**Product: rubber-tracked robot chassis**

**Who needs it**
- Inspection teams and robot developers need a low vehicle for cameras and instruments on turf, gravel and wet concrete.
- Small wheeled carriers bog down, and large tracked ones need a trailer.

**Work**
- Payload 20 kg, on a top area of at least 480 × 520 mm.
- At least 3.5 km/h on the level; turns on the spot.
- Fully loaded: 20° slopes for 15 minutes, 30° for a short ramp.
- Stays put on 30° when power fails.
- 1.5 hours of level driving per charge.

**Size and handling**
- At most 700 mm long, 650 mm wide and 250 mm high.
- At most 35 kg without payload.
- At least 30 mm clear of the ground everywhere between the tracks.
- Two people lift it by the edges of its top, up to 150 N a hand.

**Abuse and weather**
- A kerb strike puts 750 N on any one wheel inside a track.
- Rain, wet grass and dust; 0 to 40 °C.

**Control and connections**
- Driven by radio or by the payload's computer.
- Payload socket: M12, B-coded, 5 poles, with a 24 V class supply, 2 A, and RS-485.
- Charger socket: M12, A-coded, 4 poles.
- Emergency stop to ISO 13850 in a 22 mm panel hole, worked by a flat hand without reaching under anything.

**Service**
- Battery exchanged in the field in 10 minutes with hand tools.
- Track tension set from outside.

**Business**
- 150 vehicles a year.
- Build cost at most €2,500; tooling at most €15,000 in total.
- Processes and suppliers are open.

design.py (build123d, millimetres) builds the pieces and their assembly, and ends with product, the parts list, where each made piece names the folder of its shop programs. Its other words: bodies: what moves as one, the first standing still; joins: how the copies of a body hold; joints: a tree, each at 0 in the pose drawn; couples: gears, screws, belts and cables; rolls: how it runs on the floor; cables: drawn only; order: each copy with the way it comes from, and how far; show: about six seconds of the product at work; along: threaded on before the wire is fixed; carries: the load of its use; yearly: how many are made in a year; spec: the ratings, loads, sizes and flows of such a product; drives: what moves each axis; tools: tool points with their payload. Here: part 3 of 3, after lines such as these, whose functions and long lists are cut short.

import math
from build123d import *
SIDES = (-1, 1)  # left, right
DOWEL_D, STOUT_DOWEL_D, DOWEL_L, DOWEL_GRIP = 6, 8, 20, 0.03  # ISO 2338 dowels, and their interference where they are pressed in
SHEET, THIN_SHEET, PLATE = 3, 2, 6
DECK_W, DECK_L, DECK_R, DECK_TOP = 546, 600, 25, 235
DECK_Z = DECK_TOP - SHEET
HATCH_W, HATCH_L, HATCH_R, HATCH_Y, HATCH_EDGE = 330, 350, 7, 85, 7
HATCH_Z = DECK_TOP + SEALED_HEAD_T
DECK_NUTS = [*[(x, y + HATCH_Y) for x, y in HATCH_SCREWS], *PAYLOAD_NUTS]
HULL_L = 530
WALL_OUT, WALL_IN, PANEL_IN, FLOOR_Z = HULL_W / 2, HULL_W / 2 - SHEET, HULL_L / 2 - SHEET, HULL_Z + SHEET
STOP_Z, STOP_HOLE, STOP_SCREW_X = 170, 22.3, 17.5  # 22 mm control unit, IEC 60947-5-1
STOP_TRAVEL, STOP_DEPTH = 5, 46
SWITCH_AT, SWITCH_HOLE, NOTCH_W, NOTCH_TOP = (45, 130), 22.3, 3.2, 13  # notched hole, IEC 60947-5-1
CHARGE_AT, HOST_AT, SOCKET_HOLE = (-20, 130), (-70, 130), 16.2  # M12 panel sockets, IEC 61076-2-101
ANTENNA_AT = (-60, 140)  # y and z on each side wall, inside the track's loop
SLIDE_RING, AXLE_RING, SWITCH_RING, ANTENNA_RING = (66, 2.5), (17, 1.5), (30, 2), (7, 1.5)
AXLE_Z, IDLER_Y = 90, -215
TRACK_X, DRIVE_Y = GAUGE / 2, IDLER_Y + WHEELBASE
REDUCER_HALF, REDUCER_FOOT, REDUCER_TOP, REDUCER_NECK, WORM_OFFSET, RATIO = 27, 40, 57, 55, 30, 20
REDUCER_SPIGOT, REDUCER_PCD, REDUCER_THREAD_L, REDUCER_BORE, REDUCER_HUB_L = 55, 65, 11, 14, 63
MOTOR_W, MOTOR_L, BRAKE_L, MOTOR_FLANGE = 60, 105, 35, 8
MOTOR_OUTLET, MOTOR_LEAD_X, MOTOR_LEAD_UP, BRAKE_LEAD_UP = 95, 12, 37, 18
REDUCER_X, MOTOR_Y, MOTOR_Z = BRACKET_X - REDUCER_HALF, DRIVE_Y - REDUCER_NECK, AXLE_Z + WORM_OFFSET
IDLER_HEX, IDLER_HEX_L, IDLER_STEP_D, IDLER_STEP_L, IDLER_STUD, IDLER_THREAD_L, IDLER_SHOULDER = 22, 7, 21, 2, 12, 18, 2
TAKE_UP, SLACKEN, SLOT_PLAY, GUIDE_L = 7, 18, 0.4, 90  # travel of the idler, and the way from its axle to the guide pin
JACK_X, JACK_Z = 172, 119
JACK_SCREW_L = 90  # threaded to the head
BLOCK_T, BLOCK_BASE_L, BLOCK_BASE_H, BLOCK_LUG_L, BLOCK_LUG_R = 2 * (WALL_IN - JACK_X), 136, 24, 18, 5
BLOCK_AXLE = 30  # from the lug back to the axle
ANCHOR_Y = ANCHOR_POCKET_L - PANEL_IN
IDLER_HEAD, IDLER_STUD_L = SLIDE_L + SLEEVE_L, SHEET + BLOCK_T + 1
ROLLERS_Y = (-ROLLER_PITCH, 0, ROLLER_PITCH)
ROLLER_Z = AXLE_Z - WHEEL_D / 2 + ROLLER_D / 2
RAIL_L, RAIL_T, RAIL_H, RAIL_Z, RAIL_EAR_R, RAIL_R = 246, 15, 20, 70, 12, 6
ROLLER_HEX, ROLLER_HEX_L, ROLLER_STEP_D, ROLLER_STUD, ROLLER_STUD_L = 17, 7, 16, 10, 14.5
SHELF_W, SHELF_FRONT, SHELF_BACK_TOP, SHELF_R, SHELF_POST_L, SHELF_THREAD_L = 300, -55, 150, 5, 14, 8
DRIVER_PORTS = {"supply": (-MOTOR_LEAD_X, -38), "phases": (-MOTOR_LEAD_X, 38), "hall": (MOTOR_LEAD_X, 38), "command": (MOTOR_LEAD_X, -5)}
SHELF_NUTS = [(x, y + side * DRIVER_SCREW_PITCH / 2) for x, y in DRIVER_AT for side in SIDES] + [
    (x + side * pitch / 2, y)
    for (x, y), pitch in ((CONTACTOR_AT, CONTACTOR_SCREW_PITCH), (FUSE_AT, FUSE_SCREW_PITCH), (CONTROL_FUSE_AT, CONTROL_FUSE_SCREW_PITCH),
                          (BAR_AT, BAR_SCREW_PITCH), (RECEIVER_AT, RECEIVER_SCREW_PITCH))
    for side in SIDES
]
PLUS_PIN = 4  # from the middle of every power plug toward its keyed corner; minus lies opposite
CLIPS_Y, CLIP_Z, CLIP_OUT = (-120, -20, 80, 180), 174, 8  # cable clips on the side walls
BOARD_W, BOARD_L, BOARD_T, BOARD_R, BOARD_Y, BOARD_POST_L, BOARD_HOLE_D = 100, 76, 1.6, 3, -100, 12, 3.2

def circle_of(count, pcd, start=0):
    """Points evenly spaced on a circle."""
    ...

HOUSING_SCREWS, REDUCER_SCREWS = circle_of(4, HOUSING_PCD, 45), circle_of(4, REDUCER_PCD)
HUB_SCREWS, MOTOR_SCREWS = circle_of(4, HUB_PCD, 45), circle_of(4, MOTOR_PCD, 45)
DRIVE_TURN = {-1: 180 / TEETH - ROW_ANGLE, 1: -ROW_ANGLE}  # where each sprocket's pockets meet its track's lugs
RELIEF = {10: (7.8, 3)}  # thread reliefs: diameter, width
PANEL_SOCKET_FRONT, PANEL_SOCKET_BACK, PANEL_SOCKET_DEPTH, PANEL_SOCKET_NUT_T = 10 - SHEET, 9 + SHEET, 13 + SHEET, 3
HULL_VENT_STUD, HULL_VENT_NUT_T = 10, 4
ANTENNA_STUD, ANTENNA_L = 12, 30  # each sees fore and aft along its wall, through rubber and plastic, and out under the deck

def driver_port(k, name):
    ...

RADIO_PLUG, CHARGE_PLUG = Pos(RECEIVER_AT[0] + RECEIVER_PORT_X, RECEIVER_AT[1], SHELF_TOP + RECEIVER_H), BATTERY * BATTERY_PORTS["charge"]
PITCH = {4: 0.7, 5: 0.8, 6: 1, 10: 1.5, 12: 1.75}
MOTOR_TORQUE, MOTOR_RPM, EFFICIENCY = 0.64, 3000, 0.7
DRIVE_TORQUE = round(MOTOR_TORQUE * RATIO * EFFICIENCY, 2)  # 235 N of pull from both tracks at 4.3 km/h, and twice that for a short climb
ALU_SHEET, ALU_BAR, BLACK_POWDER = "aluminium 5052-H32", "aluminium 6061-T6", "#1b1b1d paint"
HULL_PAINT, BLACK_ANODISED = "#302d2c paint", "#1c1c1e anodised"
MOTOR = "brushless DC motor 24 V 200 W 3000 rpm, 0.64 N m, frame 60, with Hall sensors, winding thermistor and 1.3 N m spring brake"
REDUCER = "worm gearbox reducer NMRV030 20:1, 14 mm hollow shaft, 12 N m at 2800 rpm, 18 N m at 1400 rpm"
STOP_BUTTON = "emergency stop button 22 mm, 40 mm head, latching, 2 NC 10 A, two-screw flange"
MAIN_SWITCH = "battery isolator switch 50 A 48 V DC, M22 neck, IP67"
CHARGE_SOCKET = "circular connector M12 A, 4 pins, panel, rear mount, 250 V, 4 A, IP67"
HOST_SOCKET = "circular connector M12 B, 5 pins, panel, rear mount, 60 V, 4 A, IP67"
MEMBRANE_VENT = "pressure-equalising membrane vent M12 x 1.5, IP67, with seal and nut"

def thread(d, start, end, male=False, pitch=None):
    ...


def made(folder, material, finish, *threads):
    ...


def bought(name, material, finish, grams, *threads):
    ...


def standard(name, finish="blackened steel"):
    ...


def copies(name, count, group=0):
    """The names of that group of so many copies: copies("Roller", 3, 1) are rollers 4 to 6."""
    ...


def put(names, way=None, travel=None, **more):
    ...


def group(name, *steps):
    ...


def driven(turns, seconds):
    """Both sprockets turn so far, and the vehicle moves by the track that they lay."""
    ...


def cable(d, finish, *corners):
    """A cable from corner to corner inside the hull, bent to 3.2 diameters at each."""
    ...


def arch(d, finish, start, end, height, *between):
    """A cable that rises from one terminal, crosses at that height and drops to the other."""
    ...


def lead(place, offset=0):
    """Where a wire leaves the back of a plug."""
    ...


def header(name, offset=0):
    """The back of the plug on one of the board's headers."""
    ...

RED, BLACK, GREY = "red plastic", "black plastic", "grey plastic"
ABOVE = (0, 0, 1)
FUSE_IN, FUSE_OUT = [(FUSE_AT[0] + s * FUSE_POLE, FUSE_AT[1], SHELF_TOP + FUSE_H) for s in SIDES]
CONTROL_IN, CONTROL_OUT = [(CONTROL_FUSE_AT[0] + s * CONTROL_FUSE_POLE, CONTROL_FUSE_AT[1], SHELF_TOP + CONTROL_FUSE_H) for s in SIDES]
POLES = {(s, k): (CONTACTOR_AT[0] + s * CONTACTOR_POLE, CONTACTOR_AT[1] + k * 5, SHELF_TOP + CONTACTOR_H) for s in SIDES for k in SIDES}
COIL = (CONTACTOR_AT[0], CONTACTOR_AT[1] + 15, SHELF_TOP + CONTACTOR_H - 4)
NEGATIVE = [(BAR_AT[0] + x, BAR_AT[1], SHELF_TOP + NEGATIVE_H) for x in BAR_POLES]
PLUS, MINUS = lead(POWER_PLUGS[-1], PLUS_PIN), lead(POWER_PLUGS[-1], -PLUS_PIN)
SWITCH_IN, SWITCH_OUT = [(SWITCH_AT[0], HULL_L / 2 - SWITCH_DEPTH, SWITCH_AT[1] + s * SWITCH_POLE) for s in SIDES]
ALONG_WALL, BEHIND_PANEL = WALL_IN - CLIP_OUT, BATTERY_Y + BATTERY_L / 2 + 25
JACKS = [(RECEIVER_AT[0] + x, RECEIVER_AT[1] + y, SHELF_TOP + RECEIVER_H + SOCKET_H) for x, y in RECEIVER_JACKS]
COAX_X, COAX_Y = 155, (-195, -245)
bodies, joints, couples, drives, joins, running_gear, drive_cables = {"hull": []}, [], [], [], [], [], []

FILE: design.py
for k, (s, side) in enumerate(zip(SIDES, ("left", "right"))):
    n, out, inward = k + 1, (s, 0, 0), (-s, 0, 0)
    halves, track_name = copies("Sprocket half", 2, k), f"Track-{n}"
    drive_rings, idler_rings = [list(zip(copies(f"{name} bearing inner", 2, k), copies(f"{name} bearing outer", 2, k))) for name in ("Drive", "Idler")]
    bodies[f"{side} sprocket"] = [*halves, *copies("Sprocket screw", 4, k), *copies("Hub dowel", 2, k), *copies("Drive bearing inner", 2, k),
                                  *[f"{name}-{n}" for name in ("Hub", "Hub cap", "Shaft end screw", "Drive shaft", "Reducer key", "Hub key", "Worm wheel")]]
    bodies[f"{side} rotor"] = [f"Motor rotor-{n}", f"Worm-{n}"]
    bodies[f"{side} slide"] = [*copies("Idler bearing inner", 2, k),
                               *[f"{name}-{n}" for name in ("Idler slide", "Slide O-ring", "Axle O-ring", "Tension block", "Guide pin", "Idler axle", "Idler spacer")]]
    bodies[f"{side} jack screw"] = [f"Jack screw-{n}"]
    bodies[f"{side} idler"] = [f"Idler-{n}", f"Idler sleeve-{n}", f"Idler circlip-{n}", *copies("Idler bearing outer", 2, k)]
    joints += [
        {"name": f"{side} drive", "type": "hinge", "on": "hull", "moves": f"{side} sprocket", "at": [s * TRACK_X, DRIVE_Y, AXLE_Z], "axis": [-1, 0, 0]},
        {"name": f"{side} rotor", "type": "hinge", "on": "hull", "moves": f"{side} rotor", "at": [s * REDUCER_X, MOTOR_Y, MOTOR_Z], "axis": [0, 1, 0]},
        {"name": f"{side} jack screw", "type": "hinge", "on": "hull", "moves": f"{side} jack screw", "at": [s * JACK_X, ANCHOR_Y, JACK_Z], "axis": [0, 1, 0],
         "range": [-360 * SLACKEN, 360 * TAKE_UP]},
        {"name": f"{side} tension", "type": "slide", "on": "hull", "moves": f"{side} slide", "at": [s * WALL_OUT, IDLER_Y, AXLE_Z], "axis": [0, -1, 0],
         "range": [-SLACKEN, TAKE_UP], "holds_by": [f"Idler slide-{n}", "Hull tub-1"]},
        {"name": f"{side} idler", "type": "hinge", "on": f"{side} slide", "moves": f"{side} idler", "at": [s * TRACK_X, IDLER_Y, AXLE_Z], "axis": [-1, 0, 0]},
    ]
    couples += [
        {"follows": f"{side} rotor", "drive": f"{side} drive", "ratio": -RATIO, "between": [f"Worm-{n}", f"Worm wheel-{n}"], "unit": True},  # a right-handed worm
        # To tension a track, its idler's axle is slackened by an eighth of a turn; the jack screw, the guide pin and the slide's O-ring are greased
        {"follows": f"{side} tension", "drive": f"{side} jack screw", "ratio": PITCH[6] / 360, "between": [f"Tension block-{n}", f"Jack screw-{n}"]},
        {"follows": f"{side} idler", "drive": f"{side} drive", "between": [f"Idler-{n}", halves[0]], "belt": track_name},
    ]
    drives.append({"joint": f"{side} drive", "by": [f"Motor stator-{n}", f"Motor rotor-{n}"],
                   "rated": DRIVE_TORQUE, "peak": 2 * DRIVE_TORQUE, "speed": 6 * MOTOR_RPM / RATIO, "brake": True})
    joins += [
        *[[f"{name}-{n}", "Hull tub-1", "weld"] for name in ("Jack anchor", "Cross rib", "Side flange")],  # TIG; the beads are not drawn
        [f"Jack anchor-{n}", "Rear panel-1", "weld"], [f"Blanking plug-{n}", "Rear panel-1", "press"],
        [f"End flange-{n}", ("Rear panel-1", "Front panel-1")[k], "weld"],
        *[[f"Side flange-{n}", name, "weld"] for name in (*copies("End flange", 2), "Rear panel-1", "Front panel-1")],
        *[[inner, f"Drive shaft-{n}", "press"] for inner, _ in drive_rings],
        *[[outer, f"Idler sleeve-{n}", "press"] for _, outer in idler_rings],
        *[[f"{name}-{n}", f"Drive shaft-{n}", "press"] for name in ("Reducer key", "Hub key")],
        *[[name, f"{seat}-{n}", "press"] for dowels, seat in (("Rail dowel", "Roller rail"), ("Hub dowel", "Hub"), ("Housing dowel", "Bearing housing"))
          for name in copies(dowels, 2, k)],
        *[[name, f"Doubler-{n}", "press"] for name in copies("Rail nut", 4, k)], [f"Guide pin-{n}", f"Tension block-{n}", "press"],
        *[[name, track_name, "overmould"] for name in copies("Track cord", 2, k)],
        [f"Idler sleeve-{n}", f"Idler-{n}", "press"], [f"Shaft seal-{n}", f"Bearing housing-{n}", "press"],
        [f"Housing circlip-{n}", f"Bearing housing-{n}", "snap"], [f"Idler circlip-{n}", f"Idler sleeve-{n}", "snap"],
    ]
    roller_steps = []
    for j, y in enumerate(ROLLERS_Y):
        m, name = 3 * k + j, f"{side} roller {j + 1}"
        inners, outers = copies("Roller bearing inner", 2, m), copies("Roller bearing outer", 2, m)
        bodies[name] = [f"Roller-{m + 1}", *outers]
        joints.append({"name": name, "type": "hinge", "on": "hull", "moves": name, "at": [s * TRACK_X, y, ROLLER_Z], "axis": [-1, 0, 0]})
        couples.append({"follows": name, "drive": f"{side} drive", "between": [f"Roller-{m + 1}", halves[1]], "belt": track_name})
        joins += [*[[outer, f"Roller-{m + 1}", "press"] for outer in outers], [f"Roller circlip-{m + 1}", f"Roller axle-{m + 1}", "snap"]]
        roller_steps += [group(name, put(f"Roller-{m + 1}"), put([inners[0], outers[0]], inward, 25), put([inners[1], outers[1]], out, 25)), put(f"@{name}", out, 60)]
    running_gear += [
        group(f"{side} doubler", put(f"Doubler-{n}"), put(copies("Rail nut", 4, k), inward, 10)), put(f"@{side} doubler", path=[[-21 * s, 0, 0], [0, 0, 190]]),
        group(f"{side} rail", put(f"Roller rail-{n}"), put(copies("Rail dowel", 2, k), inward, 25), put(copies("Roller axle", 3, k), out, 25),
              *roller_steps, put(copies("Roller circlip", 3, k), out, 20)),
        put(f"@{side} rail", out, 30), put(copies("Rail screw", 4, k), out, 90),
        group(f"{side} jack", put(f"Tension block-{n}"), put(f"Guide pin-{n}", out, 25), put(f"Jack screw-{n}", (0, -1, 0), 40)),
        put(f"@{side} jack", path=[[-40 * s, 0, 0], [0, 30, 0], [0, 0, 180]]),
        group(f"{side} idler wheel", put(f"Idler-{n}"), put(f"Idler sleeve-{n}", inward, 55), put(f"Idler circlip-{n}", out, 20), put(idler_rings[0], inward, 25),
              put(f"Idler spacer-{n}", out, 50), put(idler_rings[1], out, 25)),
        group(f"{side} idler", put(f"Idler slide-{n}"), put([f"Slide O-ring-{n}", f"Axle O-ring-{n}"], inward, 10), put(f"@{side} idler wheel", out, 20),
              put(f"Idler axle-{n}", out, 105)),
        put(f"@{side} idler", out, 30),
        group(f"{side} shaft", put(f"Drive shaft-{n}"), put(drive_rings[0], inward, 90), put(drive_rings[1], out, 55)),
        group(f"{side} housing", put(f"Bearing housing-{n}"), put(copies("Housing dowel", 2, k), inward, 25), put(f"@{side} shaft", inward, 80),
              put(f"Housing circlip-{n}", inward, 75), put(f"Shaft seal-{n}", out, 40), put([f"Reducer key-{n}", f"Hub key-{n}"], (0, *circle_of(1, 2, DRIVE_TURN[s])[0]), 15)),
        put(f"@{side} housing", out, 90),
        group(f"{side} gear motor", put([f"Reducer case-{n}", f"Worm wheel-{n}", f"Worm-{n}"]),
              put([f"Motor stator-{n}", f"Motor rotor-{n}", f"Motor brake-{n}"], (0, -1, 0), 35), put(copies("Motor screw", 4, k), (0, -1, 0), 150),
              put(f"Reducer bracket-{n}", out, 15), put(copies("Reducer screw", 4, k), out, 25)),
        put(f"@{side} gear motor", path=[[-80 * s, 0, 0], [0, 0, 200]]), put(copies("Housing screw", 4, k), out, 35),
        group(f"{side} hub", put(f"Hub-{n}"), put(copies("Hub dowel", 2, k), out, 25)),
        put(f"@{side} hub", out, 35), put(halves[0], out, 45), put(halves[1], out, 25), put(f"Hub cap-{n}", out, 30),
        put([*copies("Sprocket screw", 4, k), f"Shaft end screw-{n}"], out, 45),
        group(f"{side} track", put(copies("Track cord", 2, k)), put(track_name, in_place="poured")),  # cured round its cord in the mould
        put(f"@{side} track", in_place="wound"),
        put(f"Track guard-{n}", out, 100), put(copies("Guard screw", 4, k), out, 90),
        group(f"{side} antenna", put(f"Antenna-{n}"), put(f"Antenna O-ring-{n}", inward, 15)), put(f"@{side} antenna", out, 25), put(f"Antenna nut-{n}", inward, 25),
    ]
    outlet_y, outlet_z = MOTOR_Y - MOTOR_OUTLET, MOTOR_Z + MOTOR_LEAD_UP
    for port, d, finish in (("phases", 7, BLACK), ("hall", 5, GREY)):
        x, y, z = lead(driver_port(k, port))
        outlet_x = s * REDUCER_X + DRIVER_PORTS[port][0]
        drive_cables.append(cable(d, finish, (x, y, z), (x, y, outlet_z), (x, y + 45, outlet_z), (outlet_x, outlet_y - 35, outlet_z), (outlet_x, outlet_y, outlet_z)))
    x, y, z = header(f"{side} brake")
    brake_y, brake_z = MOTOR_Y - MOTOR_L - BRAKE_L, MOTOR_Z - BRAKE_LEAD_UP
    drive_cables += [
        cable(3, GREY, (x, y, z), (x, y, brake_z + 20), (s * 60, -58, brake_z + 20), (s * REDUCER_X, -35, brake_z), (s * REDUCER_X, brake_y, brake_z)),
        arch(4, GREY, header(f"{side} driver"), lead(driver_port(k, "command")), 128),
        arch(4, RED, POLES[-1, -s], lead(driver_port(k, "supply"), PLUS_PIN), 134 + 6 * k, (s * 45, -230)),
        arch(4, BLACK, NEGATIVE[3 * k], lead(driver_port(k, "supply"), -PLUS_PIN), (140, 125)[k]),
        cable(2.5, BLACK, JACKS[k], *[(x, y, ANTENNA_AT[1]) for x, y in (
            JACKS[k][:2], (JACKS[k][0], COAX_Y[k]), (s * COAX_X, COAX_Y[k]), (s * COAX_X, ANTENNA_AT[0]), (s * (WALL_OUT - ANTENNA_STUD), ANTENNA_AT[0]))]),
    ]

bodies["stop button"], bodies["switch key"] = ["Stop button head-1"], ["Main switch key-1"]
joints += [
    {"name": "stop button", "type": "slide", "on": "hull", "moves": "stop button", "at": [0, -HULL_L / 2, STOP_Z], "axis": [0, 1, 0], "range": [0, STOP_TRAVEL],
     "holds_by": ["Stop button head-1", "Stop button body-1"]},
    {"name": "main switch", "type": "hinge", "on": "hull", "moves": "switch key", "at": [SWITCH_AT[0], HULL_L / 2, SWITCH_AT[1]], "axis": [0, 1, 0], "range": [0, 90],
     "holds_by": ["Main switch key-1", "Main switch body-1"]},
]

DRIVER_PLUGS = ("Power", "Phase", "Hall", "Signal")
KERB_LOAD, TRACK_PULL, LIFT_LOAD = 750, 570, 150  # N: one wheel on a kerb at 3 g, both runs of a track at peak torque, a hand that lifts one side

product = {
    "name": "Rubber-tracked robot chassis",
    "yearly": 150,
    "pieces": {
        "Hull tub": made("hull_tub", ALU_SHEET, HULL_PAINT),
        "Rear panel": made("rear_panel", ALU_SHEET, HULL_PAINT),
        "Front panel": made("front_panel", ALU_SHEET, HULL_PAINT),
        "Side flange": made("side_flange", ALU_BAR, HULL_PAINT),
        "End flange": made("end_flange", ALU_BAR, HULL_PAINT),
        "Doubler": made("doubler", ALU_SHEET, "aluminium"),
        "Jack anchor": made("jack_anchor", ALU_BAR, HULL_PAINT),
        "Cross rib": made("cross_rib", "aluminium 6063-T6", HULL_PAINT),
        "Deck": made("deck", ALU_SHEET, BLACK_POWDER),
        "Deck beam": made("deck_beam", "aluminium 6063-T6", "aluminium"),
        "Hatch": made("hatch", ALU_SHEET, BLACK_POWDER),
        "Deck gasket": made("deck_gasket", "foam", "black foam"),
        "Hatch gasket": made("hatch_gasket", "foam", "black foam"),
        "Legend plate": made("legend_plate", "acrylic", "yellow plastic"),
        "Track guard": made("track_guard", "ABS", BLACK),
        "Track": made("track", "rubber NR", "black rubber"),
        "Sprocket half": made("sprocket_half", "HDPE", BLACK),
        "Hub": made("hub", "steel C45", "blackened steel"),
        "Hub cap": made("hub_cap", "structural steel S355", "blackened steel"),
        "Drive shaft": made("drive_shaft", "steel C45", "blackened steel"),
        "Bearing housing": made("bearing_housing", ALU_BAR, BLACK_ANODISED),
        "Reducer bracket": made("reducer_bracket", ALU_BAR, "aluminium"),
        "Idler": made("idler", "HDPE", BLACK),
        "Idler sleeve": made("idler_sleeve", ALU_BAR, BLACK_ANODISED),
        "Idler spacer": made("idler_spacer", ALU_BAR, "aluminium"),
        "Idler axle": made("idler_axle", "steel C45", "blackened steel", thread(IDLER_STUD, (0, 0, -IDLER_STUD_L), (0, 0, IDLER_THREAD_L - IDLER_STUD_L), True)),
        "Idler slide": made("idler_slide", ALU_BAR, BLACK_ANODISED),

        "Tension block": made("tension_block", ALU_BAR, "aluminium", *[thread(IDLER_STUD, (s * BLOCK_AXLE, 0, 0), (s * BLOCK_AXLE, 0, BLOCK_T - PLATE)) for s in SIDES],
                              thread(6, *[(s * BLOCK_LUG_L / 2, JACK_Z - AXLE_Z, BLOCK_T / 2) for s in SIDES])),
        "Roller": made("roller", ALU_BAR, BLACK_ANODISED),
        "Roller axle": made("roller_axle", "steel C45", "blackened steel", thread(ROLLER_STUD, (0, 0, -ROLLER_STUD_L), (0, 0, -RELIEF[ROLLER_STUD][1]), True)),
        "Roller rail": made("roller_rail", ALU_BAR, BLACK_ANODISED, *[thread(ROLLER_STUD, (y, ROLLER_Z - RAIL_Z, 0), (y, ROLLER_Z - RAIL_Z, RAIL_T)) for y in ROLLERS_Y]),
        "Battery tray": made("battery_tray", ALU_SHEET, "aluminium"),
        "Battery pad": made("battery_pad", "foam", "black foam"),
        "Battery strap": made("battery_strap", ALU_SHEET, "aluminium"),
        "Electronics plate": made("electronics_plate", ALU_SHEET, "aluminium"),
        "Controller board": made("controller_board", "FR4", "green plastic"),
        "Track cord": bought("aramid cord 1100 x 2 dtex, dipped for rubber, 30 m", "fabric", "black fabric", 8),
        "Reducer case": bought(REDUCER, "aluminium A380", "#3f6fa8 paint", 800,
                               *[thread(6, (x, y, s * REDUCER_HALF), (x, y, s * (REDUCER_HALF - REDUCER_THREAD_L))) for x, y in REDUCER_SCREWS for s in SIDES],
                               *[thread(5, (-REDUCER_NECK, WORM_OFFSET + y, z), (MOTOR_FLANGE - REDUCER_NECK, WORM_OFFSET + y, z)) for y, z in MOTOR_SCREWS]),
        "Worm wheel": bought(REDUCER, "phosphor bronze", "bronze", 270),
        "Worm": bought(REDUCER, "case-hardening steel 16MnCr5", "bright steel", 130),
        "Motor stator": bought(MOTOR, ALU_BAR, "black paint", 900),
        "Motor rotor": bought(MOTOR, "steel C45", "bright steel", 400),
        "Motor brake": bought(MOTOR, "steel C45", "dark grey paint", 300),
        "Battery": bought("LiFePO4 battery 8S 25.6 V 20 Ah, with 60 A BMS protection, thermistor, and charge port with 7.5 A fuse and diode", "ABS", "#2a5db0 plastic", 4800),
        "Motor driver": bought("brushless motor driver 18-50 V, 15 A, current limit 20 A, Hall and thermistor inputs", ALU_BAR, "black paint", 280),
        "Contactor": bought("DC contactor 50 A, coil 24 V 3 W", "PA6", BLACK, 120),
        "Fuse holder": bought("MIDI fuse holder with 50 A 58 V fuse", "PA6", BLACK, 40),
        "Control fuse holder": bought("blade fuse holder with 5 A 58 V MINI fuse", "PA6", BLACK, 12),
        "Negative bar": bought("busbar, 4 studs, 100 A", "PA6", BLACK, 55),
        "Radio receiver": bought("2.4 GHz radio receiver 5 V, 9 channels, PPM, two MMCX antenna sockets in diversity, with failsafe", "ABS", GREY, 18),
        "Antenna": bought("2.4 GHz flexible stub antenna, IP67, M6 stud, with coaxial lead and straight MMCX plug", "ABS", BLACK, 12, thread(6, (0, 0, -ANTENNA_STUD), (0, 0, 0), True)),
        "Stop button body": bought(STOP_BUTTON, "PA6", BLACK, 46, *[thread(4, (s * STOP_SCREW_X, 0, -SHEET), (s * STOP_SCREW_X, 0, -SHEET - 8)) for s in SIDES]),
        "Stop button head": bought(STOP_BUTTON, "PA6", "#b8283a plastic", 14),
        "Main switch body": bought(MAIN_SWITCH, "PA6", BLACK, 70, thread(22, (0, 0, -SHEET), (0, 0, 8), True, 1.5)),
        "Main switch key": bought(MAIN_SWITCH, "PA6", RED, 6),
        "Main switch nut": bought(MAIN_SWITCH, "PA6", BLACK, 2, thread(22, (0, 0, 0), (0, 0, 5), False, 1.5)),
        **{f"{use} {part}": entry for use, socket in (("Charge", CHARGE_SOCKET), ("Host", HOST_SOCKET)) for part, entry in {
            "socket": bought(socket, "brass, nickel plated", "nickel", 20, thread(16, (0, 0, -SHEET), (0, 0, PANEL_SOCKET_FRONT), True, 1.5),
                             thread(12, (0, 0, PANEL_SOCKET_FRONT - 9), (0, 0, PANEL_SOCKET_FRONT), False, 1)),
            "socket nut": bought(socket, "brass, nickel plated", "nickel", 2.8, thread(16, (0, 0, 0), (0, 0, PANEL_SOCKET_NUT_T), False, 1.5)),
            "socket cap": bought("screw cap for an M12 socket, IP67", "PA6", BLACK, 1.4, thread(12, (0, 0, -6), (0, 0, 0), True, 1)),
        }.items()},
        "Blanking plug": bought("rubber blanking plug for a 6.6 mm hole", "rubber", "black rubber", 0.2),
        "Hull vent": bought(MEMBRANE_VENT, "PA6", BLACK, 5, thread(12, (0, 0, -HULL_VENT_STUD), (0, 0, 0), True, 1.5)),
        "Hull vent nut": bought(MEMBRANE_VENT, "PA6", BLACK, 1, thread(12, (0, 0, 0), (0, 0, HULL_VENT_NUT_T), False, 1.5)),
        "Power plug": bought("keyed power plug, 2 poles, 60 A", "PA6", "yellow plastic", 5),
        "Phase plug": bought("keyed motor plug, 3 poles, 30 A", "PA6", BLACK, 5),
        "Hall plug": bought("keyed plug, 6 poles in two rows, 5 A", "PA6", "white plastic", 2),
        "Signal plug": bought("keyed plug, 6 poles in one row, 7 A", "PA6", "green plastic", 2),
        "Radio plug": bought("keyed servo plug, 3 poles, 3 A", "PA6", BLACK, 0.5),
        "Charge plug": bought("keyed power plug, 2 poles, 15 A", "PA6", "yellow plastic", 1.5),
        "Cable clip": bought("self-adhesive cable clip, nylon", "PA6", BLACK, 2),
        "Shaft seal": bought("rotary shaft seal 20 x 35 x 7, type AS, nbr", "rubber", "black rubber", 10),
        "Housing circlip": bought("bore circlip DIN 472 42 x 1.75, groove 44.5 x 1.85", "spring steel", "blackened spring steel", 5.4),
        "Idler circlip": bought("shaft circlip DIN 471 45 x 1.75, groove 42.5 x 1.85", "spring steel", "blackened spring steel", 7.5),
        "Roller circlip": bought("shaft circlip DIN 471 12 x 1, groove 11.5 x 1.1", "spring steel", "blackened spring steel", 0.5),
        "Reducer key": bought("parallel key DIN6885 A 5 x 5 x 25, steel C45", "steel C45", "bright steel", 4.7),
        "Hub key": bought("parallel key DIN6885 A 5 x 5 x 18, steel C45", "steel C45", "bright steel", 3.3),
        "Rib rivet nut": bought("blind rivet nut M6, flat head, sheet 0.5-3, steel", "zinc steel", "zinc steel", 4.28, thread(6, (0, 0, -7.5), (0, 0, -14))),
        "Deck rivet nut": bought("closed-end rivet nut M6, flat head with seal, sheet 0.5-3, steel", "zinc steel", "blackened steel", 6.5, thread(6, (0, 0, -7.5), (0, 0, -17))),
        "Floor standoff": bought(f"self-clinching standoff M4 x {SHELF_POST_L}, blind, steel", "zinc steel", "zinc steel", 3.6,
                                 thread(4, (0, 0, SHELF_POST_L), (0, 0, SHELF_POST_L - SHELF_THREAD_L))),
        **{f"{name} bearing {ring}": {"bought": f"ball bearing {size}-2RS, sealed and greased for life", "material": "bearing steel 100Cr6", "finish": "bright steel"}
           for name, size in (("Drive", 6004), ("Idler", 6003), ("Roller", 6001)) for ring in ("inner", "outer")},
        **{name: standard(size) for name, size in {
            "Deck screw": "ISO7380 M6x10", "Panel screw": "ISO7380 M6x10", "Stop button screw": "ISO7380 M4x12", "Guard screw": "ISO7380 M4x12", "Hatch screw": "ISO4762 M6x20",
            "Sprocket screw": "ISO4762 M6x25", "Shaft end screw": "ISO4762 M6x16", "Housing screw": "ISO4762 M6x25", "Reducer screw": "ISO4762 M6x14",
            "Motor screw": "ISO4762 M5x16", "Jack screw": f"ISO4762 M6x{JACK_SCREW_L}", "Rail screw": "ISO4762 M6x30",
            "Tray screw": "ISO4762 M6x20", "Strap screw": "ISO4762 M4x8", "Plate screw": "ISO4762 M4x8", "Unit screw": "ISO4762 M4x8", "Board screw": "ISO4762 M3x6",
        }.items()},
        **{name: standard(size, "zinc steel") for name, size in {
            **dict.fromkeys(("Rail dowel", "Housing dowel"), f"ISO2338 {DOWEL_D}x{DOWEL_L}"),
            **dict.fromkeys(("Hub dowel", "Guide pin"), f"ISO2338 {STOUT_DOWEL_D}x{DOWEL_L}"),
            "Antenna nut": "ISO4032 M6", "Tray nut": "CLINCH M4", "Unit nut": "CLINCH M4", "Panel nut": "CLINCH M6", "Rail nut": "CLINCH M6",
            "Board standoff": f"STANDOFF M3x{BOARD_POST_L}",
        }.items()},
        **{f"{name} O-ring": standard(f"ORING {bore}x{cord}", "black rubber")
           for name, (bore, cord) in {"Slide": SLIDE_RING, "Axle": AXLE_RING, "Switch": SWITCH_RING, "Antenna": ANTENNA_RING}.items()},
    },
    "bodies": bodies,
    # The track guards' screws have nylon patches, because threadlocker cracks ABS.
    # All other screws and axle studs, but those of deck, hatch and tensioners, are set with medium-strength threadlocker; liquid sealant lies under the
    # bearing housings, the roller rails, the stop button, the heads of their screws and those of the rear panel. Neither is drawn or listed
    "joins": [
        *joins,
        ["Rear panel-1", "Hull tub-1", "weld"], ["Front panel-1", "Hull tub-1", "weld"],
        *[[name, "Hull tub-1", "crimp"] for name in copies("Floor standoff", 4)],  # clinched: the sheet flows into a groove under the head
        *[[name, f"Cross rib-{k % 2 + 1}", "crimp"] for k, name in enumerate(copies("Rib rivet nut", 4))],
        *[[name, "Deck-1", "crimp"] for name in copies("Deck rivet nut", len(DECK_NUTS))],
        *[[name, "Battery tray-1", "press"] for name in copies("Tray nut", 2)],
        *[[name, "Electronics plate-1", "press"] for name in (*copies("Unit nut", len(SHELF_NUTS)), *copies("Panel nut", 2), *copies("Board standoff", 4))],
        *[[name, "Hull tub-1", "glue"] for name in copies("Cable clip", 2 * len(CLIPS_Y))],
        *[["Deck gasket-1", name, "glue"] for name in (*copies("Side flange", 2), *copies("End flange", 2))],
        ["Hatch gasket-1", "Deck-1", "glue"], ["Battery pad-1", "Battery tray-1", "glue"], ["Legend plate-1", "Rear panel-1", "glue"],
        ["Deck beam-1", "Deck-1", "glue"],  # structural acrylic, which leaves no mark on the gloss face
        # The plugs are pushed in and latch; the latches are not drawn
        *[[f"{name} plug-{n}", f"Motor driver-{n}", "press"] for n in (1, 2) for name in DRIVER_PLUGS],
        ["Power plug-3", "Battery-1", "press"], ["Radio plug-1", "Radio receiver-1", "press"], ["Charge plug-1", "Battery-1", "press"],
    ],
    "joints": joints,
    "couples": couples,
    "drives": drives,
    "rolls": {"along": [0, 1, 0], "wheels": []},
    "tools": [{"on": "Hatch-1", "at": [0, HATCH_Y, HATCH_Z + SHEET], "payload_kg": 20}],
    "carries": [{"on": ["Deck-1", "Hatch-1"], "newtons": 200}],
    # Supply rails
    #   25.6 V, 43 A at most: battery (60 A), 50 A fuse, main switch, contactor, both drivers; back by the negative bar (6 mm2 trunk, 4 mm2 to each driver)
    #   25.6 V, 2.8 A: from the contactor's input terminal (4 mm2) through the 5 A control fuse to the board (0.75 mm2); feeds the contactor coil, both brakes and the payload
    #   25.6 V, 2 A: from the board, through a fuse of its own, to the host socket
    #   5 V, 0.5 A: converter on the board; feeds the microcontroller, the RS-485 transceiver, the receiver and the drivers' enable line
    #   29.2 V, 5 A: charge socket, two pins a pole, to the battery's fused charge port, whose diode keeps the socket's pins dead
    # Loads and sensors
    #   each motor, 10 A rated, held to 20 A by its driver: the phase plug, 3 x 2.5 mm2; its Hall sensors and winding thermistor: the Hall plug, 6 cores, shielded
    #   each brake, 0.3 A: its own transistor and header on the board; each driver's speed, direction, enable, pulse and alarm lines: 6 cores to the board
    #   stop button, 4 cores to the board: one contact cuts the feed of the contactor coil and the brakes, the other the drivers' enable line
    #   receiver: 3 cores to the board, and a coaxial lead to each antenna
    #   host socket, 5 cores to the board: the payload's supply, and RS-485 for commands and odometry
    # Heat: the hull is sealed and has no fan. Level running loses about 100 W and warms its skin by 14 K; rated torque, 230 W, is for half an hour.
    #   A thermistor on the board's edge by the battery cuts the speed back from 50 C, and each driver its current from 110 C in the winding.
    # The JST housings at the board, the ring lugs and the cable ties are not drawn
    "cables": [
        cable(5, RED, PLUS, (PLUS[0], PLUS[1] - 25, PLUS[2]), (FUSE_IN[0] - 30, -150, PLUS[2]), (*FUSE_IN[:2], PLUS[2]), FUSE_IN),
        cable(5, BLACK, MINUS, (MINUS[0], MINUS[1] - 25, MINUS[2]), (*NEGATIVE[2][:2], MINUS[2]), NEGATIVE[2]),
        cable(5, RED, FUSE_OUT, (*FUSE_OUT[:2], CLIP_Z - 4), (ALONG_WALL, -170, CLIP_Z - 4), (ALONG_WALL, BEHIND_PANEL + 25, CLIP_Z - 4),
              (100, BEHIND_PANEL - 10, CLIP_Z - 4), (SWITCH_IN[0] + 35, BEHIND_PANEL - 10, SWITCH_IN[2]), (SWITCH_IN[0], BEHIND_PANEL - 5, SWITCH_IN[2]), SWITCH_IN),
        cable(5, RED, SWITCH_OUT, (SWITCH_OUT[0], BEHIND_PANEL - 5, SWITCH_OUT[2]), (SWITCH_OUT[0] + 30, BEHIND_PANEL - 5, SWITCH_OUT[2] + 20), (100, BEHIND_PANEL + 5, CLIP_Z + 4),
              (ALONG_WALL, BEHIND_PANEL + 25, CLIP_Z + 4), (ALONG_WALL, -170, CLIP_Z + 4), (60, -200, CLIP_Z + 4), (*POLES[1, 1][:2], 140), POLES[1, 1]),
        *drive_cables,
        arch(4, RED, POLES[1, -1], CONTROL_IN, 126),
        arch(2, RED, CONTROL_OUT, header("supply", -2), 112, (45, -145), (-15, -145)),
        arch(2, BLACK, NEGATIVE[1], header("supply", 2), 100),
        arch(3, GREY, COIL, header("coil"), 130),
        cable(4, GREY, (0, -HULL_L / 2 + STOP_DEPTH, STOP_Z), (0, -190, STOP_Z), (*header("stop")[:2], STOP_Z), header("stop")),
        arch(4, GREY, lead(RADIO_PLUG), header("radio"), 146),
        cable(4, BLACK, lead(CHARGE_PLUG), (CHARGE_AT[0], HULL_L / 2 - PANEL_SOCKET_DEPTH, CHARGE_AT[1])),
        cable(5, GREY, header("host"), (*header("host")[:2], CLIP_Z), (-120, -165, CLIP_Z), (-ALONG_WALL, -165, CLIP_Z), (-ALONG_WALL, BEHIND_PANEL + 10, CLIP_Z),
              (-110, BEHIND_PANEL + 5, CLIP_Z), (HOST_AT[0], BEHIND_PANEL + 10, HOST_AT[1]), (HOST_AT[0], HULL_L / 2 - PANEL_SOCKET_DEPTH, HOST_AT[1])),
    ],
    "order": [
        put("Hull tub-1"), put(copies("Jack anchor", 2), (0, -1, 0), 30), put(copies("Cross rib", 2), ABOVE, 190),
        put("Rear panel-1", (0, -1, 0), 30), put("Front panel-1", (0, 1, 0), 30), put(copies("Side flange", 2), ABOVE, 30), put(copies("End flange", 2), ABOVE, 30),
        put(copies("Floor standoff", 4), (0, 0, -1), 25), put(copies("Rib rivet nut", 4), ABOVE, 190),
        put(copies("Cable clip", len(CLIPS_Y)), (1, 0, 0), 30), put(copies("Cable clip", len(CLIPS_Y), 1), (-1, 0, 0), 30),
        *running_gear,
        group("electronics", put("Electronics plate-1"), put([*copies("Unit nut", len(SHELF_NUTS)), *copies("Board standoff", 4)], (0, 0, -1), 20),
              put(copies("Panel nut", 2), (0, 1, 0), 15),
              put([*copies("Motor driver", 2), "Contactor-1", "Fuse holder-1", "Control fuse holder-1", "Negative bar-1", "Radio receiver-1", "Controller board-1"], ABOVE, 100),
              put([*copies("Unit screw", len(SHELF_NUTS)), *copies("Board screw", 4)], ABOVE, 100)),
        put("@electronics", path=[[0, 5, 0], [0, 0, 190]]), put(copies("Plate screw", 4), ABOVE, 190), put(copies("Panel screw", 2), (0, -1, 0), 20),
        put("Stop button body-1", path=[[0, 20, 0], [0, 0, 90]]), put("Legend plate-1", (0, -1, 0), 20), put(copies("Stop button screw", 2), (0, -1, 0), 20),
        put("Stop button head-1", (0, -1, 0), 20),  # it is sold with its body and screws on from outside; that thread is not drawn
        group("switch", put(["Main switch body-1", "Main switch key-1"]), put("Switch O-ring-1", (0, 1, 0), 35)),
        put("@switch", path=[[0, -40, 0], [0, 0, 140]]), put("Main switch nut-1", (0, 1, 0), 35),
        put(["Charge socket-1", "Host socket-1"], (0, -1, 0), 25), put(["Charge socket nut-1", "Host socket nut-1"], (0, 1, 0), 25),
        put("Hull vent-1", (0, 1, 0), 20), put("Hull vent nut-1", (0, -1, 0), 25),
        put(["Charge socket cap-1", "Host socket cap-1"], (0, 1, 0), 15), put(copies("Blanking plug", 2), (0, -1, 0), 10),
        group("tray", put("Battery tray-1"), put(copies("Tray nut", 2), (0, 0, -1), 10), put("Battery pad-1", ABOVE, 30)),
        put("@tray", ABOVE, 180), put(copies("Tray screw", 4), ABOVE, 190), put("Battery-1", ABOVE, 170), put("Battery strap-1", ABOVE, 170), put(copies("Strap screw", 2), ABOVE, 180),
        put([*[f"{name} plug-{n}" for n in (1, 2) for name in DRIVER_PLUGS], "Radio plug-1"], ABOVE, 160), put("Power plug-3", (0, -1, 0), 20), put("Charge plug-1", (0, 1, 0), 20),
        put("Deck gasket-1", ABOVE, 20),
        group("deck", put("Deck-1"), put("Deck beam-1", (0, 0, -1), 30), put(copies("Deck rivet nut", len(DECK_NUTS)), ABOVE, 25), put("Hatch gasket-1", ABOVE, 20)),
        put("@deck", ABOVE, 30), put(copies("Deck screw", 6), ABOVE, 25), put("Hatch-1", ABOVE, 20), put(copies("Hatch screw", 4), ABOVE, 30),
    ],
    "show": [driven(2, 2.5), driven(0.5, 2), driven(1, 1), {"move": {"stop button": STOP_TRAVEL}, "seconds": 0.5}],
    "spec": {
        "size": [DECK_W, None, None], "volts": 25.6, "watts": 400,
        "grams": 31500,
        "loads": [
            *[{"on": wheel, "newtons": KERB_LOAD, "way": [0, 0, 1]} for wheel in ("Idler-1", "Roller-2", "Sprocket half-2")],
            {"on": "Idler-2", "newtons": TRACK_PULL, "way": [0, 1, 0]},
            {"on": "Deck-1", "newtons": LIFT_LOAD, "way": [0, 0, 1], "at": [DECK_W / 2 - 15, 0, DECK_Z]},
            {"joint": "left drive", "newton_metres": 2 * DRIVE_TORQUE},
        ],
    },
}
